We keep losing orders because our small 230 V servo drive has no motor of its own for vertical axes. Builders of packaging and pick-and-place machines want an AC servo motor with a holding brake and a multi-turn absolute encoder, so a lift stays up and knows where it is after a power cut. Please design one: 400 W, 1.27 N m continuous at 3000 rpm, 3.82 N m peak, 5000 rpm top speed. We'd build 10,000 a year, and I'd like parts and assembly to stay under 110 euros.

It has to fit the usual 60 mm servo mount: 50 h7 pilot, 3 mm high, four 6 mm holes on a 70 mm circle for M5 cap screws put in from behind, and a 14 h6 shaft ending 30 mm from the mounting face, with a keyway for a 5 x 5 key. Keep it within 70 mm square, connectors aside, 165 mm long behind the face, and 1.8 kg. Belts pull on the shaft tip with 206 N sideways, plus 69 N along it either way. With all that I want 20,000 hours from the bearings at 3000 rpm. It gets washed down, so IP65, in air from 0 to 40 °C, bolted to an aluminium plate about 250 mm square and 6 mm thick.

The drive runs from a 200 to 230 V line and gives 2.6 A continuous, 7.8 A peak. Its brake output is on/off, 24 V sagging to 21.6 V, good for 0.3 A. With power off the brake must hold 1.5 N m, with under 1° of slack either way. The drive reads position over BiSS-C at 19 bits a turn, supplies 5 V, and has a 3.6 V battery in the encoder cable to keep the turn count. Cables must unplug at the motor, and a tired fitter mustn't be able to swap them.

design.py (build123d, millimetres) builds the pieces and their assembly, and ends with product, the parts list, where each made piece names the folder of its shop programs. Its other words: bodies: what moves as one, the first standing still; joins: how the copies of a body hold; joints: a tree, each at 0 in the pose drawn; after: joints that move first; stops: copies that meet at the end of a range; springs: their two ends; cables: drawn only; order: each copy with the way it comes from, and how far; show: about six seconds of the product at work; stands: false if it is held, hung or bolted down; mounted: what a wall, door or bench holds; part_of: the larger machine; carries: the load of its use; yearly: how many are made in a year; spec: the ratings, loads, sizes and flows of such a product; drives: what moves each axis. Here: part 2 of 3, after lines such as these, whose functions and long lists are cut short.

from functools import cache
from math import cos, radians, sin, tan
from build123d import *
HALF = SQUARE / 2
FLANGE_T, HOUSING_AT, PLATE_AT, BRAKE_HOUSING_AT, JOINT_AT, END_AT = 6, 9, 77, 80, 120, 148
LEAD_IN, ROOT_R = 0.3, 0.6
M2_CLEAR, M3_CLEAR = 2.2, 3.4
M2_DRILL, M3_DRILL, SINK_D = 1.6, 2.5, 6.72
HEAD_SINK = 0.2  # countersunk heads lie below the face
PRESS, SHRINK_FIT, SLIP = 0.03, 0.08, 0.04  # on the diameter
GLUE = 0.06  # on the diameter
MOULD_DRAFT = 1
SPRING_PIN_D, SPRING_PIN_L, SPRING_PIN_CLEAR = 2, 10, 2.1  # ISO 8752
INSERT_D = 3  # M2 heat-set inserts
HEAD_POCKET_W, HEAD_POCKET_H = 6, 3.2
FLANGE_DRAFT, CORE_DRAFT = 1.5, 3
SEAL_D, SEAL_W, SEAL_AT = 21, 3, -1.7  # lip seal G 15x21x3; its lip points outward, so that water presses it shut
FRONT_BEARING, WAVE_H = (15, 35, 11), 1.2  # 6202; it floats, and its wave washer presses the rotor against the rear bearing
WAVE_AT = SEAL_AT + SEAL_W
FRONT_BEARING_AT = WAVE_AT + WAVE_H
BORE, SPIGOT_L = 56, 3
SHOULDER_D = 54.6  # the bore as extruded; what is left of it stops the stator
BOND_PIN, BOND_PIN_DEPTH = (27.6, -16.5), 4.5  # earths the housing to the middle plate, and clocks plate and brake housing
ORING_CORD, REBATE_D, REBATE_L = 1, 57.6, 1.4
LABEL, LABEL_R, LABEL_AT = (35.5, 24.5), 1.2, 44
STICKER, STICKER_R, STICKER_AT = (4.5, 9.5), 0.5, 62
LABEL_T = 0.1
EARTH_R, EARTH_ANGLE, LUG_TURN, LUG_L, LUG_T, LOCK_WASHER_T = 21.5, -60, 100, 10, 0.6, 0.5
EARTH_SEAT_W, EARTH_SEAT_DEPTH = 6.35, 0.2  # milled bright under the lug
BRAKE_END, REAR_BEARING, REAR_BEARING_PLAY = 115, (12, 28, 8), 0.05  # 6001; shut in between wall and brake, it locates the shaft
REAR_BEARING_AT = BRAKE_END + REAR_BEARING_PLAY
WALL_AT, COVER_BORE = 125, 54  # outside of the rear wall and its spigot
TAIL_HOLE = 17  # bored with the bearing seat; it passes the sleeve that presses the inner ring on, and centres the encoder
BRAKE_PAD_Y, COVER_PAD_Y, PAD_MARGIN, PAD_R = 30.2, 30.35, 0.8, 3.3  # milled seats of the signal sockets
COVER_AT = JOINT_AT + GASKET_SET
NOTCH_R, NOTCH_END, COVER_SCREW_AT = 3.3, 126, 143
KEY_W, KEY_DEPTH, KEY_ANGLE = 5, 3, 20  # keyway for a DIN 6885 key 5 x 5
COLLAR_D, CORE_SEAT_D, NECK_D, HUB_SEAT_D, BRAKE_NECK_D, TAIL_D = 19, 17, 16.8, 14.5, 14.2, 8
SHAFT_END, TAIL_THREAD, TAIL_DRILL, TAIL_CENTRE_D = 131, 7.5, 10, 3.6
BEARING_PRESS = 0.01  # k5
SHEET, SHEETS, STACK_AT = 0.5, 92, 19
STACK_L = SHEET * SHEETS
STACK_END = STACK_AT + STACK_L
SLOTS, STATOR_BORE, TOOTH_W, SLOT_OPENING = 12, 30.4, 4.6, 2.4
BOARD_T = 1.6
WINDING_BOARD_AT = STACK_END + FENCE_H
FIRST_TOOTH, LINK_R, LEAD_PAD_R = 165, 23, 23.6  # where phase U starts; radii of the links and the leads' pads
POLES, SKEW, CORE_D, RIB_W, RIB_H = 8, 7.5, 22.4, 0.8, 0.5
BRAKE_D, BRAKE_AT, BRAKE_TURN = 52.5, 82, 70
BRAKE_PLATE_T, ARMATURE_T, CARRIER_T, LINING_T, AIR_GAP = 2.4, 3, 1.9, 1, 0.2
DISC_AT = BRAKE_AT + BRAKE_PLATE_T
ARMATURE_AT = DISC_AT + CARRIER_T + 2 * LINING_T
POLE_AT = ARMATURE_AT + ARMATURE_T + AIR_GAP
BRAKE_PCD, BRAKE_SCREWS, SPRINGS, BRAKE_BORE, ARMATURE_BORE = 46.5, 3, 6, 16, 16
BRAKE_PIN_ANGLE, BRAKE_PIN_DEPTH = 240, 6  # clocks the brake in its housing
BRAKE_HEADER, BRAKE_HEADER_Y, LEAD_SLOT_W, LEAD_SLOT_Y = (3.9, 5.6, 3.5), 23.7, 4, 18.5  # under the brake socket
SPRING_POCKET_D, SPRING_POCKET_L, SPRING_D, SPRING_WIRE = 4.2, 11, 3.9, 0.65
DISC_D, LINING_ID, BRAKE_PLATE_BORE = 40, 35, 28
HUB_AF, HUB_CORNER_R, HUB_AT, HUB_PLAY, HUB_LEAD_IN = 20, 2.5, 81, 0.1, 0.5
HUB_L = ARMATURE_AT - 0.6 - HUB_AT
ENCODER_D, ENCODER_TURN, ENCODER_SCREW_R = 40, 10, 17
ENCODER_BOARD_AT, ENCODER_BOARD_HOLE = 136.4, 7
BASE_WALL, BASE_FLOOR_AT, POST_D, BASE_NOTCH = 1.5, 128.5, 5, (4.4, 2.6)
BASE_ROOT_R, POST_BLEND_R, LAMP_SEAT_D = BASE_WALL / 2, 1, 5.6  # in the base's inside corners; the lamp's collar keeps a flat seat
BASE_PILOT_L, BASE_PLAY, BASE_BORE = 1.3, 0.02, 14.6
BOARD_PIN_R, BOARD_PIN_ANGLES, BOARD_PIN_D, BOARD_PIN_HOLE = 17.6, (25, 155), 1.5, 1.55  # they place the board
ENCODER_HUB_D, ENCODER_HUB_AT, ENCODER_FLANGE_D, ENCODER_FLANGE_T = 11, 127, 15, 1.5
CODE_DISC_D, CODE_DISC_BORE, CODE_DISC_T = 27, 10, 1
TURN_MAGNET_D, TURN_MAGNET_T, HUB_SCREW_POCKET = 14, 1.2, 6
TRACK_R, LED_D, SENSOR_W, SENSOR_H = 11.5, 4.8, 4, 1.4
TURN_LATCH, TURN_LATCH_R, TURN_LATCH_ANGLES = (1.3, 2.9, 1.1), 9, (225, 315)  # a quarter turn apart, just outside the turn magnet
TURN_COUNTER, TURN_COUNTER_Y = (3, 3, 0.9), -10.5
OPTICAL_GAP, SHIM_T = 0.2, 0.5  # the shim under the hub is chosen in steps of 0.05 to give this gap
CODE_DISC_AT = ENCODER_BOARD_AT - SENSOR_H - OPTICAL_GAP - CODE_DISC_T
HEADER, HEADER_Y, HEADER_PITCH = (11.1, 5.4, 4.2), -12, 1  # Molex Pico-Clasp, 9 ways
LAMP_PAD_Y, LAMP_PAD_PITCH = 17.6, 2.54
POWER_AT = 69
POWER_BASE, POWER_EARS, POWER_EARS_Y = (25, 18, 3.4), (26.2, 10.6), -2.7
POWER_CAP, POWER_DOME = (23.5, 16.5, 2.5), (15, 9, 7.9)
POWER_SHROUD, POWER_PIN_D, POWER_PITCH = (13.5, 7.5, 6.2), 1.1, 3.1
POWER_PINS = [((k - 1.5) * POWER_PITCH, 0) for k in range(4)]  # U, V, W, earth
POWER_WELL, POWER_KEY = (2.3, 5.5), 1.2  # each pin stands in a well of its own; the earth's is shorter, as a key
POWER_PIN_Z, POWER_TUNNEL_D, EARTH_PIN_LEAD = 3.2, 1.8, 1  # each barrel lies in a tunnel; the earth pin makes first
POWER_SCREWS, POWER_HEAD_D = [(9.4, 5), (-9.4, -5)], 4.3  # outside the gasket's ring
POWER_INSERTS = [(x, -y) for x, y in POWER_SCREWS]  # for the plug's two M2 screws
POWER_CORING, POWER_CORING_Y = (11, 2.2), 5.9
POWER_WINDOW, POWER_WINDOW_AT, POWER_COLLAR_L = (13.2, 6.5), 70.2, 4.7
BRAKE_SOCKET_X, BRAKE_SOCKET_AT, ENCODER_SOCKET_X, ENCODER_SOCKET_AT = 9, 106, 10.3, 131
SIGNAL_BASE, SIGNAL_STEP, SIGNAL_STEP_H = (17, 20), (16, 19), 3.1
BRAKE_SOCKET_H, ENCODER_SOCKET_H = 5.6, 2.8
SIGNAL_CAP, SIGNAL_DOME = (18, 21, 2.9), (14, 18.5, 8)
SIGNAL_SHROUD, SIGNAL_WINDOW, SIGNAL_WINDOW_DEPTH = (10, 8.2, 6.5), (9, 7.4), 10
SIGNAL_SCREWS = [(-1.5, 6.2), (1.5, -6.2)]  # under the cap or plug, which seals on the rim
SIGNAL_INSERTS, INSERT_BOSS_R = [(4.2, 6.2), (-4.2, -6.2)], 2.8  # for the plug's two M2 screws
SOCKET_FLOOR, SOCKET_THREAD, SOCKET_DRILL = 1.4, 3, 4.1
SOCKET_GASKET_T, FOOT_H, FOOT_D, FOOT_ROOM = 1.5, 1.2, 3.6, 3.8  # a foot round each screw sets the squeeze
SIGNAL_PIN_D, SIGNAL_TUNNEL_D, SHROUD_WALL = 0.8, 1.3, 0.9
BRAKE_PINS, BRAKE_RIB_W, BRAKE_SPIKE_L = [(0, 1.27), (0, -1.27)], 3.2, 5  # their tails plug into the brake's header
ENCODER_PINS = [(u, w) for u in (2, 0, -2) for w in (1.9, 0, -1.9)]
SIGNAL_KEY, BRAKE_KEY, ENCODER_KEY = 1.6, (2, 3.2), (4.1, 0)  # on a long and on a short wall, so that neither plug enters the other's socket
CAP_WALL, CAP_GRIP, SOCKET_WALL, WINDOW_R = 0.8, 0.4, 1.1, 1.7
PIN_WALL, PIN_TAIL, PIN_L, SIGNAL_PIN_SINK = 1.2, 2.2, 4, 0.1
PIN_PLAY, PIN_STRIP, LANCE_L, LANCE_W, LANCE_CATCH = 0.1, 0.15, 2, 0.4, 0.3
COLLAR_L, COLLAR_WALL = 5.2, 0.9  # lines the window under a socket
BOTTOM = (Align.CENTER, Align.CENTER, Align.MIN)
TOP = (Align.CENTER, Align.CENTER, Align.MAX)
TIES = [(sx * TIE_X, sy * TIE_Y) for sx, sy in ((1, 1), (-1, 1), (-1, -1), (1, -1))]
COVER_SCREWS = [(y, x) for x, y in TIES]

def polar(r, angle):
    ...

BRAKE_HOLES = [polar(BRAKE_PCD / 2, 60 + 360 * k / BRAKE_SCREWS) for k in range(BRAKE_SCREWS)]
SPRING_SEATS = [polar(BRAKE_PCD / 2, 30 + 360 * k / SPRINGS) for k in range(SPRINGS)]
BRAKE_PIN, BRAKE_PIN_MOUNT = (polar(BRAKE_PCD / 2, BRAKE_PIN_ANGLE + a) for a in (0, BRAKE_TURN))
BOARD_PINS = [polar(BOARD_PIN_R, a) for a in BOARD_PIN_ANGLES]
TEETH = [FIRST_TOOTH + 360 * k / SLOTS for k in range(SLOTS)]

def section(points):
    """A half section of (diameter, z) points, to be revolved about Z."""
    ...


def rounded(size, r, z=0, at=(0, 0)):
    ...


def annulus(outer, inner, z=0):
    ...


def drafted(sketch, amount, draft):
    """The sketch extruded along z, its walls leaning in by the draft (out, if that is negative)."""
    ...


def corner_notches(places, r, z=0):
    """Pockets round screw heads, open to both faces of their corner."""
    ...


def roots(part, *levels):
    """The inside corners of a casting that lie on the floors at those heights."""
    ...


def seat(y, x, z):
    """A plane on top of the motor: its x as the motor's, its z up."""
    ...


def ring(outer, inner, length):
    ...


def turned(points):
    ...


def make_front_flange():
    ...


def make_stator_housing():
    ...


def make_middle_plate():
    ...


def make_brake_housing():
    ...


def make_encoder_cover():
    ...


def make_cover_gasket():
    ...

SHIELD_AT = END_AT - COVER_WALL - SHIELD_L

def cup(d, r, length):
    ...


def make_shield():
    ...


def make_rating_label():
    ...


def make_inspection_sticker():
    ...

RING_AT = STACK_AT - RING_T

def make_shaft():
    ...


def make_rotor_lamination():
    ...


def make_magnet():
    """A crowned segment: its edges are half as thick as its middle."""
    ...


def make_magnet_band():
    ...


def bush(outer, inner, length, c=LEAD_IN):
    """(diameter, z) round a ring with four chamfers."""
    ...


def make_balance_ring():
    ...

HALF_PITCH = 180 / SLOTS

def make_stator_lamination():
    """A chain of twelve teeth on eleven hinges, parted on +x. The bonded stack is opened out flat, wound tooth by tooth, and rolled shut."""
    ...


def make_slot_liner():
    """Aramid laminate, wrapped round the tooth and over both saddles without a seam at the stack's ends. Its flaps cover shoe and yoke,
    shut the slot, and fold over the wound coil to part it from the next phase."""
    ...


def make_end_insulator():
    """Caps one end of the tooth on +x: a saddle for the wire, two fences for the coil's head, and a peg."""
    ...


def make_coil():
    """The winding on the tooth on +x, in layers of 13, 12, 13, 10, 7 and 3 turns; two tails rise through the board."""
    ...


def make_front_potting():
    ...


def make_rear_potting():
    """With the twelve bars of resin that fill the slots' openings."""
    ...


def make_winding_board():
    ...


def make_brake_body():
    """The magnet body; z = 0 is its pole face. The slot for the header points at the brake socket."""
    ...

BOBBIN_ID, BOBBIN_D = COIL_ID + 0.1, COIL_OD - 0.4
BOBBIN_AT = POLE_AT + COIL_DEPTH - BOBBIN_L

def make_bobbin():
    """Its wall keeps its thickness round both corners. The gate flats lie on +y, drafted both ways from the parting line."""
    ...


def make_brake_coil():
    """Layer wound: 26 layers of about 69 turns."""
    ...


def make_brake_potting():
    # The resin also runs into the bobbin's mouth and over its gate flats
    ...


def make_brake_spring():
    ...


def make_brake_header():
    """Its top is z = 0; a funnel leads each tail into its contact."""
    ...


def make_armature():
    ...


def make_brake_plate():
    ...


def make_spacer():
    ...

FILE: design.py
def make_brake_disc():
    with BuildPart() as disc:
        with BuildSketch():
            Circle(DISC_D / 2)
            RectangleRounded(HUB_AF + HUB_PLAY, HUB_AF + HUB_PLAY, HUB_CORNER_R - 0.3, mode=Mode.SUBTRACT)
        extrude(amount=CARRIER_T)
    return disc.part


def make_lining():
    return ring(DISC_D, LINING_ID, LINING_T)


def make_brake_hub():
    with BuildPart() as hub:
        extrude(rounded((HUB_AF, HUB_AF), HUB_CORNER_R), HUB_L)
        chamfer(hub.faces().sort_by(Axis.Z)[-1].edges(), HUB_LEAD_IN)
        Hole(HUB_SEAT_D / 2)
        chamfer(hub.edges().filter_by(GeomType.CIRCLE).filter_by(lambda e: abs(e.radius - HUB_SEAT_D / 2) < 0.01), LEAD_IN)
    return hub.part


# ---------------------------------------------------------------- encoder

BASE_H, BASE_FLOOR = ENCODER_BOARD_AT - WALL_AT, BASE_FLOOR_AT - WALL_AT
ENCODER_HOLES = [(ENCODER_SCREW_R, 0), (-ENCODER_SCREW_R, 0)]


def make_encoder_base():
    """A ring with a floor halfway up: the lamp sits in the floor, the board on the rim and its two pins. A tube under the floor centres it."""
    with BuildPart() as base:
        add(drafted(annulus(ENCODER_D, 0, BASE_FLOOR), BASE_H - BASE_FLOOR, MOULD_DRAFT))
        add(drafted(annulus(ENCODER_D, 0, BASE_FLOOR), -BASE_FLOOR, MOULD_DRAFT))
        for z, way in ((BASE_FLOOR + BASE_WALL, 1), (BASE_FLOOR, -1)):
            with BuildSketch(Plane.XY.offset(z), mode=Mode.PRIVATE) as plan:
                add(annulus(ENCODER_D - 2 * BASE_WALL - 0.3, 0))
                with Locations([(x * 1.15, y) for x, y in ENCODER_HOLES]):
                    SlotOverall(2 * POST_D, POST_D, mode=Mode.SUBTRACT)
                for angle in BOARD_PIN_ANGLES if way > 0 else ():
                    with PolarLocations(BOARD_PIN_R + 1.5, 1, angle):
                        SlotOverall(6, 3, mode=Mode.SUBTRACT)
                offset(amount=-POST_BLEND_R)  # in and out again, to blend the posts into the wall
                offset(amount=POST_BLEND_R)
            add(drafted(plan.sketch, way * (BASE_H - z if way > 0 else z), -MOULD_DRAFT), mode=Mode.SUBTRACT)
        d = TAIL_HOLE - BASE_PLAY
        revolve(section([(0, -BASE_PILOT_L), (d - 2 * LEAD_IN, -BASE_PILOT_L), (d, LEAD_IN - BASE_PILOT_L), (d, 0.2), (d + 0.2, BASE_FLOOR), (0, BASE_FLOOR)]), Axis.Z)
        fillet(roots(base, BASE_FLOOR, BASE_FLOOR + BASE_WALL), BASE_ROOT_R)
        add(drafted(annulus(BASE_BORE, 0, -BASE_PILOT_L), BASE_PILOT_L + BASE_FLOOR + BASE_WALL, -MOULD_DRAFT), mode=Mode.SUBTRACT)
        with Locations([(*p, BASE_H) for p in BOARD_PINS]):
            add(turned([(0, 0), (BOARD_PIN_D, 0), (BOARD_PIN_D, BOARD_T - LEAD_IN), (BOARD_PIN_D - 2 * LEAD_IN, BOARD_T), (0, BOARD_T)]))
        with Locations(ENCODER_HOLES):
            Cone(M2_CLEAR / 2, M2_CLEAR / 2 + 0.12, BASE_H, align=BOTTOM, mode=Mode.SUBTRACT)
        with Locations((0, TRACK_R, BASE_FLOOR)):
            Cylinder(LED_D / 2, BASE_WALL, align=BOTTOM, mode=Mode.SUBTRACT)
            Cylinder(LAMP_SEAT_D / 2, BASE_ROOT_R, align=TOP, mode=Mode.SUBTRACT)
        with BuildSketch(mode=Mode.PRIVATE) as plan:
            with Locations((0, ENCODER_D / 2 - 1)):
                Rectangle(BASE_NOTCH[0], 5)
        add(drafted(plan.sketch, BASE_NOTCH[1], CORE_DRAFT), mode=Mode.SUBTRACT)
    return base.part


HUB_SEAT, HUB_FLANGE = SHAFT_END + SHIM_T - ENCODER_HUB_AT, CODE_DISC_AT - ENCODER_HUB_AT
HUB_TOP = HUB_FLANGE + CODE_DISC_T + TURN_MAGNET_T


def make_encoder_hub():
    nose, flange_from = CODE_DISC_BORE - GLUE, HUB_FLANGE - ENCODER_FLANGE_T
    return turned([(TAIL_D + 2 * LEAD_IN, 0), (ENCODER_HUB_D, 0), (ENCODER_HUB_D, flange_from), (ENCODER_FLANGE_D, flange_from),
                   (ENCODER_FLANGE_D, HUB_FLANGE), (nose, HUB_FLANGE), (nose, HUB_TOP - LEAD_IN), (nose - 2 * LEAD_IN, HUB_TOP),
                   (HUB_SCREW_POCKET, HUB_TOP), (HUB_SCREW_POCKET, HUB_FLANGE), (M3_CLEAR, HUB_FLANGE), (M3_CLEAR, HUB_SEAT),
                   (TAIL_D, HUB_SEAT), (TAIL_D, LEAD_IN)])


def make_hub_shim():
    return ring(6, 3.05, SHIM_T)


def make_code_disc():
    return ring(CODE_DISC_D, CODE_DISC_BORE, CODE_DISC_T)


def make_turn_magnet():
    return ring(TURN_MAGNET_D, CODE_DISC_BORE, TURN_MAGNET_T)


def make_encoder_board():
    with BuildPart() as board:
        extrude(annulus(ENCODER_D, ENCODER_BOARD_HOLE), BOARD_T)
        with Locations(ENCODER_HOLES):
            Hole(M2_CLEAR / 2)
        with Locations(BOARD_PINS):
            Hole(BOARD_PIN_HOLE / 2)
    return board.part


LAMP_LEG_L = 1.6  # from the back of the floor


def make_lamp():
    """A TO-18 can with a collimating lens; z = 0 is the face of its collar, which bears on the floor."""
    with BuildPart() as lamp:
        Cylinder(LED_D / 2 - 0.05, 3.6, align=BOTTOM)
        add(cup(LED_D - 0.8, 1, 4.6))
        Cylinder(LED_D / 2 + 0.3, 0.5, align=TOP)
        with GridLocations(LAMP_PAD_PITCH, 0, 2, 1):
            Box(0.5, 0.5, LAMP_LEG_L + 0.6, align=TOP)
    return lamp.part


def make_photo_sensor():
    with BuildPart() as sensor:
        Box(SENSOR_W, SENSOR_W, SENSOR_H - 0.4, align=TOP)
        Box(SENSOR_W - 1, SENSOR_W - 0.6, SENSOR_H, align=TOP)  # glass grating
    return sensor.part


@cache
def make_turn_latch():
    """A SOT-23 on the front of the board; its x lies along the radius, and so does the field that it feels."""
    with BuildPart() as latch:
        Box(*TURN_LATCH, align=TOP)
        with Locations((0.85, 0), (-0.85, 0.95), (-0.85, -0.95)):
            Box(0.7, 0.4, 0.5, align=TOP)
    return latch.part


def make_turn_counter():
    with BuildPart() as counter:
        Box(*TURN_COUNTER, align=TOP)
    return counter.part


PLUG = (9.8, 6, 2.8)
PLUG_Y = 1.5  # its middle, from the header's


def plug_body(grip=0):
    with BuildPart(mode=Mode.PRIVATE) as body:
        with Locations((0, PLUG_Y, HEADER[2] / 2)):
            Box(PLUG[0] + grip, PLUG[1], PLUG[2] + grip)
        with Locations((0, PLUG_Y, 0.3)):
            Box(2, PLUG[1], 1, align=BOTTOM)  # key
    return body.part


def make_header():
    with BuildPart() as header:
        Box(*HEADER, align=BOTTOM)
        add(plug_body(), mode=Mode.SUBTRACT)
    return header.part


def make_encoder_plug():
    with BuildPart() as plug:
        add(plug_body(PRESS))
        with Locations((0, PLUG_Y + PLUG[1] / 2 - 0.4, HEADER[2] / 2)):
            Box(HEADER[0] + 0.6, 0.8, PLUG[2])
    return plug.part


# ---------------------------------------------------------------- sockets

def less(size, wall):
    return size[0] - 2 * wall, size[1] - 2 * wall


def screw_holes(places):
    with BuildPart(mode=Mode.PRIVATE) as part:
        with Locations([(x, y, -FOOT_H) for x, y in places]):
            Cylinder(M2_CLEAR / 2, FOOT_H + SOCKET_FLOOR, align=BOTTOM)
    return part.part


def make_power_socket():
    height, top, wall = POWER_BASE[2], POWER_BASE[2] + POWER_SHROUD[2], POWER_PIN_Z + PIN_WALL
    with BuildPart() as socket:
        with BuildSketch(mode=Mode.PRIVATE) as plan:
            RectangleRounded(*POWER_BASE[:2], 1.3)
            with Locations((0, POWER_EARS_Y)):
                RectangleRounded(*POWER_EARS, 0.5)
        add(drafted(plan.sketch, height, MOULD_DRAFT))
        add(drafted(plan.sketch & corner_notches(POWER_SCREWS, FOOT_D / 2), -FOOT_H, MOULD_DRAFT))  # its feet fill two corners
        add(drafted(rounded(POWER_SHROUD, 2, height), POWER_SHROUD[2], MOULD_DRAFT))
        for (x, y), key in zip(POWER_PINS, (0, 0, 0, POWER_KEY)):
            add(drafted(rounded((POWER_WELL[0], POWER_WELL[1] - key), 0.9, top, (x, y - key / 2)), wall - top, 0.6), mode=Mode.SUBTRACT)
        collar, middle = less(POWER_WINDOW, 0.1), (0, POWER_AT - POWER_WINDOW_AT)
        add(drafted(rounded(collar, WINDOW_R - 0.1, at=middle), -POWER_COLLAR_L, 0.6))
        add(drafted(rounded(less(collar, COLLAR_WALL), 0.7, -POWER_COLLAR_L, middle), POWER_COLLAR_L, 0.6), mode=Mode.SUBTRACT)
        with BuildSketch(Plane.XY.offset(height), mode=Mode.PRIVATE) as plan:
            with GridLocations(0, 2 * POWER_CORING_Y, 1, 2):
                RectangleRounded(*POWER_CORING, 1)
            with Locations(POWER_SCREWS):
                Circle(POWER_HEAD_D / 2)
        add(drafted(plan.sketch, SOCKET_FLOOR - height, MOULD_DRAFT), mode=Mode.SUBTRACT)
        add(screw_holes(POWER_SCREWS), mode=Mode.SUBTRACT)
        with Locations(POWER_INSERTS):
            Cylinder(INSERT_D / 2, height, align=BOTTOM, mode=Mode.SUBTRACT)
        with Locations(POWER_PINS):
            Cone(POWER_TUNNEL_D / 2, POWER_TUNNEL_D / 2 - 0.05, POWER_PIN_Z, align=BOTTOM, mode=Mode.SUBTRACT)
            Cylinder(POWER_PIN_D / 2, wall, align=BOTTOM, mode=Mode.SUBTRACT)
    return socket.part


def signal_socket(height, pins, key, rib=0):
    """A tray whose rim takes the cap or the plug's seal, with the keyed shroud in its middle and two bosses for inserts.
    Each barrel lies in a tunnel of its own; with a rib, the tunnels run on to the end of the collar."""
    rim, top, wall = height + SIGNAL_STEP_H, height + SIGNAL_SHROUD[2], height - SIGNAL_PIN_SINK
    mouth = -COLLAR_L if rib else 0
    with BuildPart() as socket:
        add(drafted(rounded(SIGNAL_BASE, 1.5), height, MOULD_DRAFT))
        add(drafted(rounded(SIGNAL_STEP, 1.2, height), SIGNAL_STEP_H, MOULD_DRAFT))
        tray = rounded(less(SIGNAL_STEP, SOCKET_WALL), 0.6, rim) - corner_notches(SIGNAL_INSERTS, INSERT_BOSS_R, rim)
        add(drafted(tray, SOCKET_FLOOR - rim, 0.6), mode=Mode.SUBTRACT)
        add(drafted(rounded(SIGNAL_SHROUD, 1.5, SOCKET_FLOOR), top - SOCKET_FLOOR, 0.6))
        inside = rounded(less(SIGNAL_SHROUD, SHROUD_WALL), 0.6, top) - rounded((SIGNAL_KEY, SIGNAL_KEY), 0.3, top, key)
        add(drafted(inside, wall + PIN_WALL - top, 0.6), mode=Mode.SUBTRACT)
        collar = less(SIGNAL_WINDOW, 0.1)
        add(drafted(rounded(collar, WINDOW_R - 0.1), -COLLAR_L, 0.6))
        with BuildSketch(Plane.XY.offset(-COLLAR_L), mode=Mode.PRIVATE) as plan:
            RectangleRounded(*less(collar, COLLAR_WALL), 0.7)
            if rib:
                Rectangle(rib, collar[1], mode=Mode.SUBTRACT)
        add(drafted(plan.sketch, COLLAR_L + (wall if rib else 0), 0.6), mode=Mode.SUBTRACT)
        with Locations(SIGNAL_SCREWS):
            Cylinder(FOOT_D / 2, FOOT_H, align=TOP)
        add(screw_holes(SIGNAL_SCREWS), mode=Mode.SUBTRACT)
        with Locations([(*p, SOCKET_FLOOR) for p in SIGNAL_INSERTS]):
            Cylinder(INSERT_D / 2, rim - SOCKET_FLOOR, align=BOTTOM, mode=Mode.SUBTRACT)
        with Locations([(*p, mouth) for p in pins]):
            Cone(SIGNAL_TUNNEL_D / 2 + (wall - mouth) * tan(radians(0.55)), SIGNAL_TUNNEL_D / 2, wall - mouth, align=BOTTOM, mode=Mode.SUBTRACT)
            Cylinder(SIGNAL_PIN_D / 2, wall + PIN_WALL - mouth, align=BOTTOM, mode=Mode.SUBTRACT)
    return socket.part


def make_brake_socket():
    return signal_socket(BRAKE_SOCKET_H, BRAKE_PINS, BRAKE_KEY, BRAKE_RIB_W)


def make_encoder_socket():
    return signal_socket(ENCODER_SOCKET_H, ENCODER_PINS, ENCODER_KEY)


def dust_cap(skirt, dome, skirt_room, dome_room, roof, blend):
    """A skirt with a dome on it; the rooms are width, length and corner radius."""
    with BuildPart() as cap:
        add(drafted(rounded(skirt, 1.4), skirt[2], 2))
        add(drafted(rounded(dome, 1.5, skirt[2]), dome[2] - skirt[2], MOULD_DRAFT))
        shoulder = cap.faces().filter_by(Plane.XY).sort_by(Axis.Z)[1]
        fillet(shoulder.inner_wires()[0].edges(), blend)
        fillet(cap.faces().sort_by(Axis.Z)[-1].edges(), 0.8)
        fillet(cap.faces().filter_by(Plane.XY).sort_by(Axis.Z)[1].outer_wire().edges(), 0.5)
        add(drafted(rounded(skirt_room, skirt_room[2]), skirt[2] - roof, MOULD_DRAFT), mode=Mode.SUBTRACT)
        add(drafted(rounded(dome_room, dome_room[2]), dome[2] - roof, MOULD_DRAFT), mode=Mode.SUBTRACT)
    return cap.part


def make_power_cap():
    return dust_cap(POWER_CAP, POWER_DOME, (*less(POWER_CAP, CAP_WALL), 0.7), (*less(POWER_SHROUD, CAP_GRIP / 2), 2 - CAP_GRIP / 2), CAP_WALL, 1.3)


SIGNAL_ROOF = 1
SIGNAL_CAP_Z = SIGNAL_STEP_H + SIGNAL_ROOF - SIGNAL_CAP[2]


def make_signal_cap():
    grip = less(SIGNAL_STEP, CAP_GRIP / 2 + SIGNAL_CAP_Z * tan(radians(MOULD_DRAFT)))
    return dust_cap(SIGNAL_CAP, SIGNAL_DOME, (*grip, 1.2 - CAP_GRIP / 2), (*less(SIGNAL_DOME, SIGNAL_ROOF), 0.7), SIGNAL_ROOF, 0.5)


def make_power_gasket():
    with BuildPart() as gasket:
        with BuildSketch():
            RectangleRounded(*POWER_BASE[:2], 1.3)
            add(rounded(POWER_WINDOW, WINDOW_R, at=(0, POWER_AT - POWER_WINDOW_AT)), mode=Mode.SUBTRACT)
            add(corner_notches(POWER_SCREWS, FOOT_ROOM / 2), mode=Mode.SUBTRACT)
        extrude(amount=SOCKET_GASKET_T)
    return gasket.part


def make_signal_gasket():
    with BuildPart() as gasket:
        with BuildSketch():
            RectangleRounded(*SIGNAL_BASE, 1.5)
            RectangleRounded(*SIGNAL_WINDOW, WINDOW_R, mode=Mode.SUBTRACT)
            for x, y in SIGNAL_SCREWS:
                with Locations((x, y / 2)):
                    SlotCenterToCenter(abs(y), FOOT_ROOM, rotation=90, mode=Mode.SUBTRACT)
        extrude(amount=SOCKET_GASKET_T)
    return gasket.part


# ---------------------------------------------------------------- standard parts

def contact(hole, length=PIN_L, barrel=PIN_TAIL, spike=0):
    """A pin, rolled from strip; z = 0 is the shoulder of its barrel, and two lances spring out beyond the socket's wall.
    The barrel is crimped on a lead, or ends in a spike that plugs in."""
    d, tip, t = hole - PIN_PLAY, PIN_WALL + length, PIN_STRIP
    end = [(d + 0.5 - 2 * t, t - barrel), (d - 2 * t, t - barrel), (d - 2 * t, -barrel - spike), (d - t, -barrel - spike), (d, 0.3 - barrel - spike), (d, -barrel)]
    with BuildPart() as pin:
        revolve(section([*(end if spike else [(d + 0.5 - 2 * t, -barrel)]), (d + 0.5, -barrel), (d + 0.5, 0), (d, 0), (d, tip - 0.4), (d - 0.5, tip), (0, tip),
                         (0, tip - 0.4), (d - 2 * t, tip - 0.4), (d - 2 * t, -t), (d + 0.5 - 2 * t, -t)]), Axis.Z)
        root, free = PIN_WALL + LANCE_L, hole + 2 * LANCE_CATCH
        lance = section([(d - 2 * t, root), (free - 2 * t, PIN_WALL), (free, PIN_WALL), (d - t, root + t)])
        for way in (0, 180):
            extrude(Rot(0, 0, way) * lance, LANCE_W / 2, both=True)
    return pin.part


def screw(d, length, head, drive):
    """head: (diameter, z) from the shank outward and up; drive: a key's size, or 0 for a cross."""
    top = head[-1][1]
    with BuildPart() as part:
        revolve(section([(0, -length), (0.76 * d, -length), (d, 0.12 * d - length), *head, (0, top)]), Axis.Z)
        with BuildSketch(Plane.XY.offset(top)):
            if drive:
                RegularPolygon(drive / 2, 6, major_radius=False)
            else:
                Rectangle(0.9 * d, 0.2 * d)
                Rectangle(0.2 * d, 0.9 * d)
        extrude(amount=-0.45 * d, mode=Mode.SUBTRACT)
    return part.part


def cap_screw(length):
    return screw(3, length, [(3, 0), (5.5, 0), (5.5, 2.7), (5, 3)], 2.5)


def pan_screw(d, length):
    across, high = {2: (4, 1.6), 3: (5.6, 2.4)}[d]
    return screw(d, length, [(d, 0), (across, 0), (across, 0.45 * high), (0.85 * across, 0.8 * high), (0.58 * across, high)], 0)


def button_screw(length):
    return screw(3, length, [(3, 0), (5.7, 0), (5.7, 0.25), (5.2, 0.66), (4, 1.3), (2.5, 1.65)], 2)


def countersunk_screw(length):
    return screw(3, length, [(3, -1.86), (SINK_D, 0)], 2)


def raceway(d, width, play):
    """The groove that the balls run in; they are drawn as one ring with the outer ring."""
    return [(d + play, 0.25 * width + play / 4), (d - 1.6 + play, 0.42 * width + play / 4), (d - 1.6 + play, 0.58 * width - play / 4), (d + play, 0.75 * width - play / 4)]


def bearing_inner(size):
    bore, outside, width = size
    points, d = bush(bore + 0.32 * (outside - bore), bore, width, 0.5), bore + 0.32 * (outside - bore)
    return turned([*points[:3], *raceway(d, width, 0), *points[3:]])


def bearing_outer(size):
    """The outer ring with its balls and two recessed seals."""
    bore, outside, width = size
    inner, land = bore + 0.32 * (outside - bore) + 0.04, outside - 0.24 * (outside - bore)
    side = [(inner, 0.3), (land, 0.3), (land, 0), (outside - 1, 0), (outside, 0.5)]
    return turned([*side, *[(d, width - z) for d, z in side[::-1]], *raceway(inner - 0.04, width, 0.04)[::-1]])


def make_lip_seal():
    lip = FRONT_BEARING[0] + BEARING_PRESS
    return turned([(SEAL_D + PRESS, 0), (SEAL_D + PRESS, SEAL_W), (SEAL_D - 1.6, SEAL_W), (SEAL_D - 1.6, 0.9), (lip + 1.6, 0.9), (lip + 1, 2.4), (lip - 0.3, 2), (lip + 0.6, 0)])


def make_wave_washer():
    return ring(FRONT_BEARING[1] - 0.6, FRONT_BEARING[1] - 4.6, WAVE_H)  # at its fitted height


def make_spring_pin():
    """As it sits in its hole, its slot nearly shut."""
    d = SPRING_PIN_D + PRESS
    with BuildPart() as pin:
        revolve(section([(d - 0.8, 0), (d - 0.4, 0), (d, 0.4), (d, SPRING_PIN_L - 0.4), (d - 0.4, SPRING_PIN_L), (d - 0.8, SPRING_PIN_L)]), Axis.Z)
        Box(d, 0.1, SPRING_PIN_L, align=(Align.MIN, Align.CENTER, Align.MIN), mode=Mode.SUBTRACT)
    return pin.part


def insert(length):
    with BuildPart() as part:
        extrude(annulus(INSERT_D, 2), -length)
    return part.part


def make_o_ring():
    """As it sits, stretched 1.5 % onto its spigot."""
    with BuildPart() as o_ring:
        Torus((BORE + REBATE_D) / 4, ORING_CORD / 2)
    return o_ring.part


def make_earth_washer():
    return ring(6, 3.2, LOCK_WASHER_T)  # its teeth are drawn flat


def make_earth_lug():
    with BuildPart() as lug:
        with BuildSketch():
            Circle(3)
            Rectangle(LUG_L, 2.4, align=(Align.MIN, Align.CENTER))
            Circle(1.6, mode=Mode.SUBTRACT)
        extrude(amount=LUG_T)
        with Locations((LUG_L - 2.5, 0, 0)):
            Box(5, 2.4, 2.2, align=BOTTOM)
    return lug.part


# ---------------------------------------------------------------- places

MOTOR = Location(Plane((0, 0, HALF), x_dir=(-1, 0, 0), z_dir=(0, 1, 0)))
ROTOR_TURN = KEY_ANGLE - 180
FLIP = Rot(180, 0, 0)


def at(z, angle=0, xy=(0, 0)):
    """A place on the motor: z behind the mounting face, in a frame turned by angle about the shaft."""
    return MOTOR * Rot(0, 0, angle) * Pos(*xy, z)


def on_top(y, x, z):
    return MOTOR * Location(seat(y, x, z))


def on_side(z):
    return MOTOR * Location(Plane((-HALF, 0, z), x_dir=(0, 0, 1), z_dir=(-1, 0, 0)))


POWER = on_top(HALF + FOOT_H, 0, POWER_AT)
BRAKE_SOCKET = on_top(BRAKE_PAD_Y + FOOT_H, BRAKE_SOCKET_X, BRAKE_SOCKET_AT)
ENCODER_SOCKET = on_top(COVER_PAD_Y + FOOT_H, ENCODER_SOCKET_X, ENCODER_SOCKET_AT)
BOARD_TOP = ENCODER_BOARD_AT + BOARD_T
EARTH = at(PLATE_AT + EARTH_SEAT_DEPTH, EARTH_ANGLE, (EARTH_R, 0)) * Rot(0, 0, LUG_TURN) * FLIP
BRAKE_HEADER_PLACE = on_top(BRAKE_HEADER_Y, BRAKE_SOCKET_X, BRAKE_SOCKET_AT)
SIGNAL_SOCKETS = ((BRAKE_SOCKET, BRAKE_SOCKET_H), (ENCODER_SOCKET, ENCODER_SOCKET_H))
HEADER_PLACE = at(BOARD_TOP, ENCODER_TURN, (0, HEADER_Y))
ROWS = [ROTOR_TURN - SKEW / 2, ROTOR_TURN + SKEW / 2]
SHEET_PLACES = [at(STACK_AT + k * SHEET, ROTOR_TURN) * (Pos(0, 0, SHEET) * Rot(0, 180, 0) if 2 * k >= SHEETS else Pos()) for k in range(SHEETS)]
MAGNET_PLACES = [at(STACK_AT + row * STACK_L / 2, ROWS[row] + 360 * k / POLES) for row in (0, 1) for k in range(POLES)]

if __name__ == "__main__":
    stator_lamination, rotor_lamination, magnet, liner = make_stator_lamination(), make_rotor_lamination(), make_magnet(), make_slot_liner()
    insulator, balance_ring, lining, spring, spacer = make_end_insulator(), make_balance_ring(), make_lining(), make_brake_spring(), make_spacer()
    o_ring, signal_cap, signal_gasket = make_o_ring(), make_signal_cap(), make_signal_gasket()
    power_pin, earth_pin, signal_pin = contact(POWER_PIN_D), contact(POWER_PIN_D, PIN_L + EARTH_PIN_LEAD), contact(SIGNAL_PIN_D)
    brake_pin = contact(SIGNAL_PIN_D, barrel=BRAKE_SOCKET_H - SIGNAL_PIN_SINK + COLLAR_L, spike=BRAKE_SPIKE_L)
    spring_pin, power_insert, signal_insert = make_spring_pin(), insert(3), insert(4)
    flange_screw, tie_screw, cover_screw = cap_screw(10), cap_screw(50), pan_screw(3, 30)
    plate_screw, brake_screw = button_screw(16), countersunk_screw(16)
    board_screw, socket_screw = pan_screw(2, 16), pan_screw(2, 5)
    assembly = Compound(children=[
        at(HOUSING_AT) * make_stator_housing(),  # Stator housing-1
        at(0) * make_front_flange(),  # Front flange-1
        at(PLATE_AT) * make_middle_plate(),  # Middle plate-1
        at(BRAKE_HOUSING_AT) * make_brake_housing(),  # Brake housing-1
        at(JOINT_AT) * make_cover_gasket(),  # Cover gasket-1
        at(COVER_AT) * make_encoder_cover(),  # Encoder cover-1
        at(SHIELD_AT) * make_shield(),  # Shield-1
        *[at(z) * o_ring for z in (HOUSING_AT + REBATE_L / 2, PLATE_AT - REBATE_L / 2, BRAKE_HOUSING_AT + REBATE_L / 2)],  # O-ring
        *[at(HEAD_POCKET_H, 0, p) * FLIP * flange_screw for p in TIES],  # Flange screw
        *[at(JOINT_AT, 0, p) * tie_screw for p in TIES],  # Tie screw
        *[at(COVER_SCREW_AT, 0, p) * cover_screw for p in COVER_SCREWS],  # Cover screw
        on_side(LABEL_AT) * make_rating_label(),  # Rating label-1
        on_side(STICKER_AT) * Pos(0, 0, LABEL_T) * make_inspection_sticker(),  # Inspection sticker-1
        at(SEAL_AT + SEAL_W) * FLIP * make_lip_seal(),  # Lip seal-1
        at(FRONT_BEARING_AT) * bearing_outer(FRONT_BEARING),  # Front bearing outer ring-1
        at(FRONT_BEARING_AT) * bearing_inner(FRONT_BEARING),  # Front bearing inner ring-1
        at(REAR_BEARING_AT) * bearing_outer(REAR_BEARING),  # Rear bearing outer ring-1
        at(REAR_BEARING_AT) * bearing_inner(REAR_BEARING),  # Rear bearing inner ring-1
        at(WAVE_AT) * make_wave_washer(),  # Wave washer-1
        at(PLATE_AT - BOND_PIN_DEPTH, 0, BOND_PIN) * spring_pin,  # Spring pin-1

        at(BRAKE_END - BRAKE_PIN_DEPTH, 0, BRAKE_PIN_MOUNT) * spring_pin,  # Spring pin-2
        at(0, ROTOR_TURN) * make_shaft(),  # Shaft-1
        *[at(z) * balance_ring for z in (RING_AT, STACK_END)],  # Balance ring
        *[place * rotor_lamination for place in SHEET_PLACES],  # Rotor lamination
        *[place * magnet for place in MAGNET_PLACES],  # Magnet
        at(STACK_AT) * make_magnet_band(),  # Magnet band-1
        *[at(STACK_AT + k * SHEET) * stator_lamination for k in range(SHEETS)],  # Stator lamination
        *[at(STACK_AT + STACK_L / 2, a) * liner for a in TEETH],  # Slot liner
        *[at(z, a) * way * insulator for z, way in ((STACK_AT, FLIP), (STACK_END, Pos())) for a in TEETH],  # End insulator
        *[at(STACK_AT + STACK_L / 2, a) * make_coil() for a in TEETH],  # Coil
        at(STACK_AT, HALF_PITCH) * FLIP * make_front_potting(),  # Front potting-1
        at(STACK_END, HALF_PITCH) * make_rear_potting(),  # Rear potting-1
        at(WINDING_BOARD_AT) * make_winding_board(),  # Winding board-1
        EARTH * make_earth_lug(),  # Earth lug-1
        EARTH * Pos(0, 0, LUG_T) * make_earth_washer(),  # Earth washer-1
        EARTH * Pos(0, 0, LUG_T + LOCK_WASHER_T) * button_screw(5),  # Earth screw-1
        at(HUB_AT, ROTOR_TURN) * make_brake_hub(),  # Brake hub-1
        at(DISC_AT + LINING_T, ROTOR_TURN) * make_brake_disc(),  # Brake disc-1
        *[at(z) * lining for z in (DISC_AT, ARMATURE_AT - LINING_T)],  # Lining
        at(BRAKE_AT, BRAKE_TURN) * make_brake_plate(),  # Brake plate-1
        at(ARMATURE_AT, BRAKE_TURN) * make_armature(),  # Armature-1
        at(POLE_AT, BRAKE_TURN) * make_brake_body(),  # Brake body-1
        at(BOBBIN_AT) * make_bobbin(),  # Bobbin-1
        at(BOBBIN_AT) * make_brake_coil(),  # Brake coil-1
        at(POLE_AT) * make_brake_potting(),  # Brake potting-1
        BRAKE_HEADER_PLACE * make_brake_header(),  # Brake header-1
        *[at(POLE_AT - AIR_GAP, BRAKE_TURN, p) * spring for p in SPRING_SEATS],  # Brake spring
        *[at(DISC_AT, BRAKE_TURN, p) * spacer for p in BRAKE_HOLES],  # Spacer
        *[at(BRAKE_AT, BRAKE_TURN, p) * FLIP * plate_screw for p in BRAKE_HOLES],  # Brake plate screw
        *[at(WALL_AT - HEAD_SINK, BRAKE_TURN, p) * brake_screw for p in BRAKE_HOLES],  # Brake screw
        at(WALL_AT, ENCODER_TURN) * make_encoder_base(),  # Encoder base-1
        at(BASE_FLOOR_AT, ENCODER_TURN, (0, TRACK_R)) * make_lamp(),  # Lamp-1
        at(SHAFT_END) * make_hub_shim(),  # Hub shim-1
        at(ENCODER_HUB_AT) * make_encoder_hub(),  # Encoder hub-1
        at(CODE_DISC_AT) * make_code_disc(),  # Code disc-1
        at(CODE_DISC_AT + CODE_DISC_T) * make_turn_magnet(),  # Turn magnet-1
        at(CODE_DISC_AT) * cap_screw(8),  # Hub screw-1
        at(ENCODER_BOARD_AT, ENCODER_TURN) * make_encoder_board(),  # Encoder board-1
        at(ENCODER_BOARD_AT, ENCODER_TURN, (0, TRACK_R)) * make_photo_sensor(),  # Photo sensor-1
        *[at(ENCODER_BOARD_AT, ENCODER_TURN + a, (TURN_LATCH_R, 0)) * make_turn_latch() for a in TURN_LATCH_ANGLES],  # Turn latch
        at(ENCODER_BOARD_AT, ENCODER_TURN, (0, TURN_COUNTER_Y)) * make_turn_counter(),  # Turn counter-1
        HEADER_PLACE * make_header(),  # Header-1
        HEADER_PLACE * make_encoder_plug(),  # Encoder plug-1
        *[at(BOARD_TOP, ENCODER_TURN, p) * board_screw for p in ENCODER_HOLES],  # Board screw
        POWER * Pos(0, 0, -FOOT_H) * make_power_gasket(),  # Power gasket-1
        POWER * make_power_socket(),  # Power socket-1
        *[POWER * Pos(*p, POWER_PIN_Z) * Rot(0, 0, 90) * power_pin for p in POWER_PINS[:3]],  # Power contact
        POWER * Pos(*POWER_PINS[3], POWER_PIN_Z) * Rot(0, 0, 90) * earth_pin,  # Earth contact-1
        *[POWER * Pos(*p, POWER_BASE[2]) * power_insert for p in POWER_INSERTS],  # Power insert
        *[POWER * Pos(*p, SOCKET_FLOOR) * socket_screw for p in POWER_SCREWS],  # Socket screw
        POWER * Pos(0, 0, POWER_BASE[2]) * make_power_cap(),  # Power cap-1
        *[place * Pos(0, 0, -FOOT_H) * signal_gasket for place in (BRAKE_SOCKET, ENCODER_SOCKET)],  # Signal gasket
        BRAKE_SOCKET * make_brake_socket(),  # Brake socket-1
        ENCODER_SOCKET * make_encoder_socket(),  # Encoder socket-1
        *[BRAKE_SOCKET * Pos(*p, BRAKE_SOCKET_H - SIGNAL_PIN_SINK) * brake_pin for p in BRAKE_PINS],  # Brake contact
        *[ENCODER_SOCKET * Pos(*p, ENCODER_SOCKET_H - SIGNAL_PIN_SINK) * signal_pin for p in ENCODER_PINS],  # Signal contact
        *[place * Pos(*p, SOCKET_FLOOR) * socket_screw for place in (BRAKE_SOCKET, ENCODER_SOCKET) for p in SIGNAL_SCREWS],  # Socket screw
        *[place * Pos(*p, h + SIGNAL_STEP_H) * signal_insert for place, h in SIGNAL_SOCKETS for p in SIGNAL_INSERTS],  # Signal insert
        *[place * Pos(0, 0, h + SIGNAL_CAP_Z) * signal_cap for place, h in SIGNAL_SOCKETS],  # Signal cap
    ])


# ---------------------------------------------------------------- the product

def copies(name, count, first=1):
    return [f"{name}-{k}" for k in range(first, first + count)]


def spot(place, *point):
    return [round(v, 3) for v in (place * Pos(*point)).position]


def heading(place, *way):
    return [round(v, 4) for v in ((place * Pos(*way)).position - place.position).normalized()]


def lead(d, finish, *points):
    """A wire on the frame through (place, point, direction) triples."""
    return {"d": d, "finish": finish, "through": [["frame", spot(place, *p), heading(place, *way)] for place, p, way in points]}


def along_circle(r, angle, z, way=1):
    return MOTOR, (*polar(r, angle), z), (*polar(way, angle + 90), 0)


POWER_LEAD_D, BRAKE_LEAD_D, SIGNAL_LEAD_D = 1.3, 0.5, 0.6  # 20 AWG, the coil's sleeved ends, 28 AWG
LEADS_AT = WINDING_BOARD_AT + BOARD_T + 2.5


def out_of_collar(k):
    """From a power contact, slanting rearward through the collar and over the potting."""
    u = POWER_PINS[k][0]
    return [(POWER, (u, 0, POWER_PIN_Z - PIN_TAIL), (0, 0, -1)), (MOTOR, (u, SHOULDER_D / 2, WINDING_BOARD_AT + 1.1), (0, -1, 0.9))]


def phase_lead(k, colour):
    """Over the flat of the winding board, and round behind it to its pad."""
    r = LINK_R + 1 - 2 * k
    return lead(POWER_LEAD_D, colour, *out_of_collar(k), along_circle(r, 125, LEADS_AT),
                *[along_circle(r, a, LEADS_AT) for a in range(160, round(TEETH[k]) - 25, 25)],
                along_circle(LEAD_PAD_R, TEETH[k], WINDING_BOARD_AT + BOARD_T + POWER_LEAD_D / 2))


def earth_lead():
    """A third of the way round, so that the lug is screwed on with the middle plate held face up beside the housing."""
    return lead(POWER_LEAD_D, "green plastic", *out_of_collar(3), *[along_circle(23, a, LEADS_AT + 0.4, -1) for a in (50, 20, -10)],
                (EARTH, (LUG_L, 0, 1.1), (-1, 0, 0)))


def bends(place, corners, r):
    """Start, middle and end of a bend of radius r at each inner corner of a path."""
    corners, points = [Vector(c) for c in corners], []
    for before, corner, after in zip(corners, corners[1:], corners[2:]):
        a, b = (corner - before).normalized(), (after - corner).normalized()
        half = radians(a.get_angle(b)) / 2
        middle = corner + (b - a).normalized() * r * (1 / cos(half) - 1)
        points += [(place, tuple(p), tuple(way)) for p, way in ((corner - a * r * tan(half), a), (middle, a + b), (corner + b * r * tan(half), b))]
    return points


def brake_lead(x, colour):
    """From the back of the header, round a loop in its slot, to the coil."""
    top, z = BRAKE_HEADER_Y - 1, BRAKE_SOCKET_AT + BRAKE_HEADER[1] / 2
    coil = (((BOBBIN_D + BRAKE_LEAD_D) / 2) ** 2 - x ** 2) ** 0.5
    path = [(x, top, z), (x, top, z + 4.5), (x, coil, z + 4.5), (x, coil, z + 0.8)]
    return lead(BRAKE_LEAD_D, colour, (MOTOR, path[0], (0, 0, 1)), *bends(MOTOR, path, 3.4 * BRAKE_LEAD_D), (MOTOR, path[-1], (0, 0, -1)))


def encoder_lead(k, colour):
    """From its contact through cover and shield, once round behind the board so that the cover can be drawn off, and into the plug."""
    (u, w), x, encoder = ENCODER_PINS[k], (4 - k) * HEADER_PITCH, at(BOARD_TOP + 5.5, ENCODER_TURN)
    r = 15 + x
    return lead(SIGNAL_LEAD_D, colour, (ENCODER_SOCKET, (u, w, ENCODER_SOCKET_H - SIGNAL_PIN_SINK - PIN_TAIL), (0, 0, -1)),
                (MOTOR, (ENCODER_SOCKET_X + u, 24 - u / 2, ENCODER_SOCKET_AT - w * 0.8 + 0.6), (0, -1, 0.3)),
                (MOTOR, (ENCODER_SOCKET_X - 0.5 + u + w / 3, 19.6 - u / 2 + 0.4 * -w, BOARD_TOP + 2 - w / 3), (-0.2, -0.7, 1)),
                *[(encoder, (*polar(r, a), 0), (*polar(1, a - 90), 0)) for a in (0, -90, -180)],
                (encoder, (-7.5, r - 5, 0), (1, 0, 0)), (encoder, (x, 2.5, 0), (0, -1, 0)),
                (HEADER_PLACE, (x, PLUG_Y + PLUG[1] / 2, HEADER[2] / 2), (0, -1, 0)))


def lamp_lead(x, colour):
    """Out through the notch of the base, up its side and over the edge of the board."""
    encoder, z, r = at(0, ENCODER_TURN), BASE_FLOOR_AT - LAMP_LEG_L - 0.3, ENCODER_D / 2
    return lead(SIGNAL_LEAD_D, colour, (encoder, (x, TRACK_R + 0.25, z), (0, 1, 0)), (encoder, (x, r - 0.5, z), (0, 1, 0)),
                (encoder, (x, r + 3, z + 3.5), (0, 0, 1)), (encoder, (x, r + 3, BOARD_TOP - 2.5), (0, 0, 1)),
                (encoder, (x, r - 0.2, BOARD_TOP + 0.7), (0, -1, 0)), (encoder, (x, LAMP_PAD_Y, BOARD_TOP + SIGNAL_LEAD_D / 2), (0, -1, 0)))


def made(folder, material, finish, **more):
    return {"folder": folder, "material": material, "finish": finish, **more}


def bought(name, material, finish, grams, **more):
    return {"bought": name, "material": material, "finish": finish, "grams": grams, **more}


def put(names, way=None, travel=None, **more):
    return {"put": [names] if isinstance(names, str) else names, **({"from": way, "travel": travel} if way else {}), **more}


REAR, FRONT, UP, DOWN, SIDE = [0, 1, 0], [0, -1, 0], [0, 0, 1], [0, 0, -1], [1, 0, 0]
PAINT, BLACK, PBT = "#24211e paint", "#181716 plastic", "PBT-GF30 V0"
STATOR_SHEETS, ROTOR_SHEETS = copies("Stator lamination", SHEETS), copies("Rotor lamination", SHEETS)
MAGNETS, COILS, LINERS = copies("Magnet", 2 * POLES), copies("Coil", SLOTS), copies("Slot liner", SLOTS)
FRONT_RINGS = ["Front bearing outer ring-1", "Front bearing inner ring-1"]
REAR_RINGS = ["Rear bearing outer ring-1", "Rear bearing inner ring-1"]
POWER_CONTACTS, BRAKE_CONTACTS, ENCODER_CONTACTS = [*copies("Power contact", 3), "Earth contact-1"], copies("Brake contact", 2), copies("Signal contact", 9)
FRONT_CAPS, REAR_CAPS = copies("End insulator", SLOTS), copies("End insulator", SLOTS, SLOTS + 1)
POWER_NUTS, BRAKE_NUTS, ENCODER_NUTS = copies("Power insert", 2), copies("Signal insert", 2), copies("Signal insert", 2, 3)
AXIS = {"at": spot(MOTOR, 0, 0, 0), "axis": REAR}

product = {
    "name": "AC servo motor 400 W with holding brake and absolute encoder",
    "yearly": 10000,
    "part_of": "servo axis, fed and protected by its drive",
    "pieces": {
        "Front flange": made("front_flange", "aluminium A380", "aluminium"),
        "Stator housing": made("stator_housing", "aluminium 6063-T6", PAINT),
        "Middle plate": made("middle_plate", "aluminium A380", PAINT),
        "Brake housing": made("brake_housing", "aluminium A380", PAINT),
        "Encoder cover": made("encoder_cover", "aluminium A380", PAINT),
        "Cover gasket": made("cover_gasket", "rubber NBR", "black rubber"),
        "Shield": made("shield", "steel DC01", "zinc steel"),
        "Rating label": made("rating_label", "PET", "#f2ede4 plastic"),
        "Inspection sticker": made("inspection_sticker", "PET", "#f2ede4 plastic"),
        "Shaft": made("shaft", "steel C45", "steel"),
        "Balance ring": made("balance_ring", "aluminium 6061-T6", "aluminium"),
        "Rotor lamination": made("rotor_lamination", "electrical steel M400-50A", "steel"),
        "Stator lamination": made("stator_lamination", "electrical steel M400-50A", "steel"),
        "End insulator": made("end_insulator", PBT, "#e8e2d0 plastic"),
        "Winding board": made("winding_board", "FR4", "green plastic"),
        "Brake hub": made("brake_hub", "sintered steel", "steel"),
        "Brake disc": made("brake_disc", "steel C45", "steel"),
        "Brake plate": made("brake_plate", "mild steel S235", "zinc steel"),
        "Armature": made("armature", "mild steel S235", "zinc steel"),
        "Brake body": made("brake_body", "sintered steel", "blackened steel"),  # a soft-magnetic grade, nearly pure iron
        "Bobbin": made("bobbin", PBT, "#e8e2d0 plastic"),
        "Brake spring": made("brake_spring", "spring steel", "steel"),
        "Spacer": made("spacer", "free-cutting steel 11SMnPb30", "steel"),
        "Encoder base": made("encoder_base", PBT, BLACK),
        "Encoder hub": made("encoder_hub", "aluminium 6061-T6", "aluminium"),
        "Encoder board": made("encoder_board", "FR4", "green plastic"),
        "Power socket": made("power_socket", PBT, BLACK),
        "Brake socket": made("brake_socket", PBT, BLACK),
        "Encoder socket": made("encoder_socket", PBT, BLACK),
        "Power cap": made("power_cap", "TPE", BLACK),
        "Signal cap": made("signal_cap", "TPE", BLACK),
        "Power gasket": made("power_gasket", "rubber NBR", "black rubber"),
        "Signal gasket": made("signal_gasket", "rubber NBR", "black rubber"),
        "Front bearing outer ring": {"bought": "BEARING 6202"},
        "Front bearing inner ring": {"bought": "BEARING 6202"},
        "Rear bearing outer ring": {"bought": "BEARING 6001"},
        "Rear bearing inner ring": {"bought": "BEARING 6001"},
        "Lip seal": bought("shaft lip seal G 15x21x3 NBR", "rubber NBR", "black rubber", 1),
        "Wave washer": bought("wave spring washer 34.4x30.4, free height 3.5, 100 N at 1.2", "spring steel", "blackened steel", 1),
        "Spring pin": bought("slotted spring pin ISO 8752 2x10", "stainless spring steel 301", "steel", 0.15),
        "O-ring": {"bought": "ORING 55x1"},
        "Magnet": bought("NdFeB magnet segment N48SH, nickel plated", "NdFeB", "nickel", 4.2),
        "Magnet band": bought("glass-fibre banding tape, epoxy prepreg", "glass fibre", "#d8c890 plastic", 1.6),
        "Slot liner": bought("aramid slot insulation laminate 0.15, class F", "aramid paper", "#efe6cc plastic", 0.4, flexible=True),
        "Coil": bought("enamelled copper wire 0.56, class F, 58 turns, 0.47 ohm 2.6 A", "copper", "copper", 14.5),
        "Front potting": bought("epoxy potting resin, class F", "epoxy resin", "#8a5a20 plastic", 7),
        "Rear potting": bought("epoxy potting resin, class F", "epoxy resin", "#8a5a20 plastic", 10),
        "Brake potting": bought("epoxy potting resin, class F", "epoxy resin", "#8a5a20 plastic", 1),
        "Brake coil": bought("enamelled copper wire 0.22, class F, 1790 turns, 24 V 6.5 W", "copper", "copper", 68),
        "Lining": bought("resin-bonded friction lining 40x35x1, static friction 0.36 at least", "friction material", "#4a3b2c plastic", 0.6),
        "Brake header": bought("socket header, 2 ways, 2.54 pitch, top entry, 3 A, 125 C", "PPS-GF40", "black plastic", 0.2),
        "Hub shim": bought("shim ring DIN 988 3x6, 0.1 to 0.9 as gauged", "spring steel", "steel", 0.1),
        "Code disc": bought("glass code disc 27x10x1, absolute and 512-line tracks", "glass", "clear", 1.2),
        "Turn magnet": bought("bonded NdFeB ring magnet 14x10x1.2, two poles across, 0.68 T, 150 C", "bonded NdFeB", "dark grey plastic", 0.5),
        "Lamp": bought("infrared LED 850 nm 1.5 V 0.03 W, TO-18 with collimating lens, 2 degree beam, 125 C", "glass", "clear", 0.3),
        "Photo sensor": bought("photodiode array chip with grating, 19 bit, BiSS-C, turn-count input, 3.3 V 15 mA, 125 C", "epoxy", "black plastic", 0.1),
        "Turn latch": bought("magnetoresistive latch, senses in its own plane, SOT-23, 3.6 V 2 uA, 125 C", "epoxy", "black plastic", 0.01),
        "Turn counter": bought("battery-backed turn counter chip, two latch inputs, serial output, QFN 3x3, 3.6 V, 125 C", "epoxy", "black plastic", 0.03),
        "Header": bought("Molex Pico-Clasp header 202396-0907, 105 C", "PA6", "#efe6cc plastic", 0.2),
        "Encoder plug": bought("Molex Pico-Clasp plug 501330-0900, 105 C", "PA6", "white plastic", 0.1),
        "Power contact": bought("stamped crimp pin contact with lances, 10 A", "phosphor bronze", "gold", 0.033, flexible=True),
        "Earth contact": bought("stamped crimp pin contact with lances, long, 10 A", "phosphor bronze", "gold", 0.037, flexible=True),
        "Brake contact": bought("stamped double-ended pin contact with lances, 3 A", "phosphor bronze", "gold", 0.07, flexible=True),
        "Signal contact": bought("stamped crimp pin contact with lances, 3 A", "phosphor bronze", "gold", 0.023, flexible=True),
        "Earth lug": bought("ring terminal M3", "copper", "tin", 0.4),
        # Every screw but the earth screw is set with threadlocker: M3 at 0.9 N m, M2 at 0.25 N m
        "Flange screw": {"bought": "ISO4762 M3x10", "finish": "blackened steel"},
        "Tie screw": {"bought": "ISO4762 M3x50", "finish": "blackened steel"},
        "Cover screw": {"bought": "ISO7045 M3x30", "finish": "blackened steel"},
        "Earth screw": {"bought": "ISO7380 M3x5", "finish": "zinc steel"},
        "Earth washer": bought("serrated lock washer DIN 6798 A 3.2", "spring steel", "zinc steel", 0.1),
        "Power insert": {"bought": "INSERT M2x3"},
        "Signal insert": {"bought": "INSERT M2x4"},
        "Brake plate screw": {"bought": "ISO7380 M3x16"},
        "Brake screw": {"bought": "ISO10642 M3x16"},
        "Hub screw": {"bought": "ISO4762 M3x8"},
        "Board screw": {"bought": "ISO7045 M2x16"},
        "Socket screw": {"bought": "ISO7045 M2x5"},
    },
    "bodies": {
        "frame": ["Stator housing-1"],
        # The lined disc floats along its hub and shares the open gap between its faces; here it only turns
        "rotor": ["Shaft-1", FRONT_RINGS[1], REAR_RINGS[1], *copies("Balance ring", 2), *ROTOR_SHEETS, *MAGNETS, "Magnet band-1", "Brake hub-1",
                  "Brake disc-1", *copies("Lining", 2), "Hub shim-1", "Encoder hub-1", "Code disc-1", "Turn magnet-1", "Hub screw-1"],
        "armature": ["Armature-1"],
    },
    "joins": [
        *[[name, "Shaft-1", "press"] for name in (FRONT_RINGS[1], REAR_RINGS[1], *copies("Balance ring", 2), *ROTOR_SHEETS, "Brake hub-1")],
        *[["Magnet band-1", name, "tie"] for name in MAGNETS],  # each magnet is also bonded to the stack, between its ribs
        *[[a, b, "glue"] for a, b in zip(STATOR_SHEETS, STATOR_SHEETS[1:])],  # by the strip's bonding varnish, baked in the stacking fixture
        *[[name, "Stator housing-1", "press"] for name in STATOR_SHEETS],  # shrunk in as one pack, against the shoulder, its key in the keyway
        *[[liner, coil, "glue"] for liner, coil in zip(LINERS, COILS)],  # by the potting resin
        *[[coil, "Winding board-1", "solder"] for coil in COILS],
        *[[coil, "Rear potting-1", "glue"] for coil in COILS],
        *[["Front potting-1", name, "glue"] for name in (*FRONT_CAPS, "Stator housing-1")],
        *[["Rear potting-1", name, "glue"] for name in (*REAR_CAPS, "Stator housing-1")],
        ["Lip seal-1", "Front flange-1", "press"],
        ["Spring pin-1", "Stator housing-1", "press"], ["Spring pin-1", "Middle plate-1", "press"], ["Spring pin-2", "Brake body-1", "press"],
        ["Brake header-1", "Brake body-1", "glue"], *[[name, "Brake header-1", "press"] for name in BRAKE_CONTACTS],
        *[[name, "Brake disc-1", "glue"] for name in copies("Lining", 2)],
        ["Brake coil-1", "Bobbin-1", "linked"], ["Brake potting-1", "Bobbin-1", "glue"], ["Brake potting-1", "Brake body-1", "glue"],
        ["Code disc-1", "Encoder hub-1", "glue"], ["Turn magnet-1", "Encoder hub-1", "glue"], ["Lamp-1", "Encoder base-1", "glue"],
        ["Photo sensor-1", "Encoder board-1", "solder"], ["Header-1", "Encoder board-1", "solder"], ["Encoder plug-1", "Header-1", "press"],
        *[[name, "Encoder board-1", "solder"] for name in (*copies("Turn latch", 2), "Turn counter-1")],
        ["Shield-1", "Encoder cover-1", "glue"],
        *[[name, "Power socket-1", "snap"] for name in POWER_CONTACTS],
        *[[name, f"{socket} socket-1", "press"] for socket, nuts in (("Power", POWER_NUTS), ("Brake", BRAKE_NUTS), ("Encoder", ENCODER_NUTS)) for name in nuts],
        *[[name, "Brake socket-1", "snap"] for name in BRAKE_CONTACTS],
        *[[name, "Encoder socket-1", "snap"] for name in ENCODER_CONTACTS],
        ["Power cap-1", "Power socket-1", "press"], ["Signal cap-1", "Brake socket-1", "press"], ["Signal cap-2", "Encoder socket-1", "press"],
        ["Rating label-1", "Stator housing-1", "glue"], ["Inspection sticker-1", "Rating label-1", "glue"],
    ],
    "joints": [
        {"name": "shaft", "type": "hinge", "on": "frame", "moves": "rotor", **AXIS, "after": {"brake": AIR_GAP}},
        {"name": "brake", "type": "slide", "on": "frame", "moves": "armature", "at": spot(MOTOR, 0, 0, ARMATURE_AT), "axis": REAR, "range": [0, AIR_GAP]},
    ],
    "stops": [{"joint": "brake", "at": 0, "between": ["Armature-1", "Lining-2"]}, {"joint": "brake", "at": AIR_GAP, "between": ["Armature-1", "Brake body-1"]}],
    "springs": [{"copy": name, "from": ["frame", spot(at(POLE_AT, BRAKE_TURN), *p, SPRING_POCKET_L)], "to": ["armature", spot(at(POLE_AT, BRAKE_TURN), *p, -AIR_GAP)]}
                for name, p in zip(copies("Brake spring", SPRINGS), SPRING_SEATS)],
    # Motor, magnets at 100 C: 1.35 N m at 2.6 A, 3.89 N m at 7.8 A; 1.9 ohm a phase; 172 V of back EMF at 5000 rpm when cold
    # Rotor: 0.26 kg cm2, and 0.05 more for the brake's hub and disc
    # Brake: 127 N of springs hold 1.7 N m, with 0.6 degrees of play each way; at 21.6 V and 105 C the coil pulls 234 N, and opens gaps up to 0.32
    "drives": [
        {"joint": "shaft", "by": ["Coil-1", "Magnet-1"], "rated": 1.27, "peak": 3.82, "speed": 30000, "brake": True},
    ],
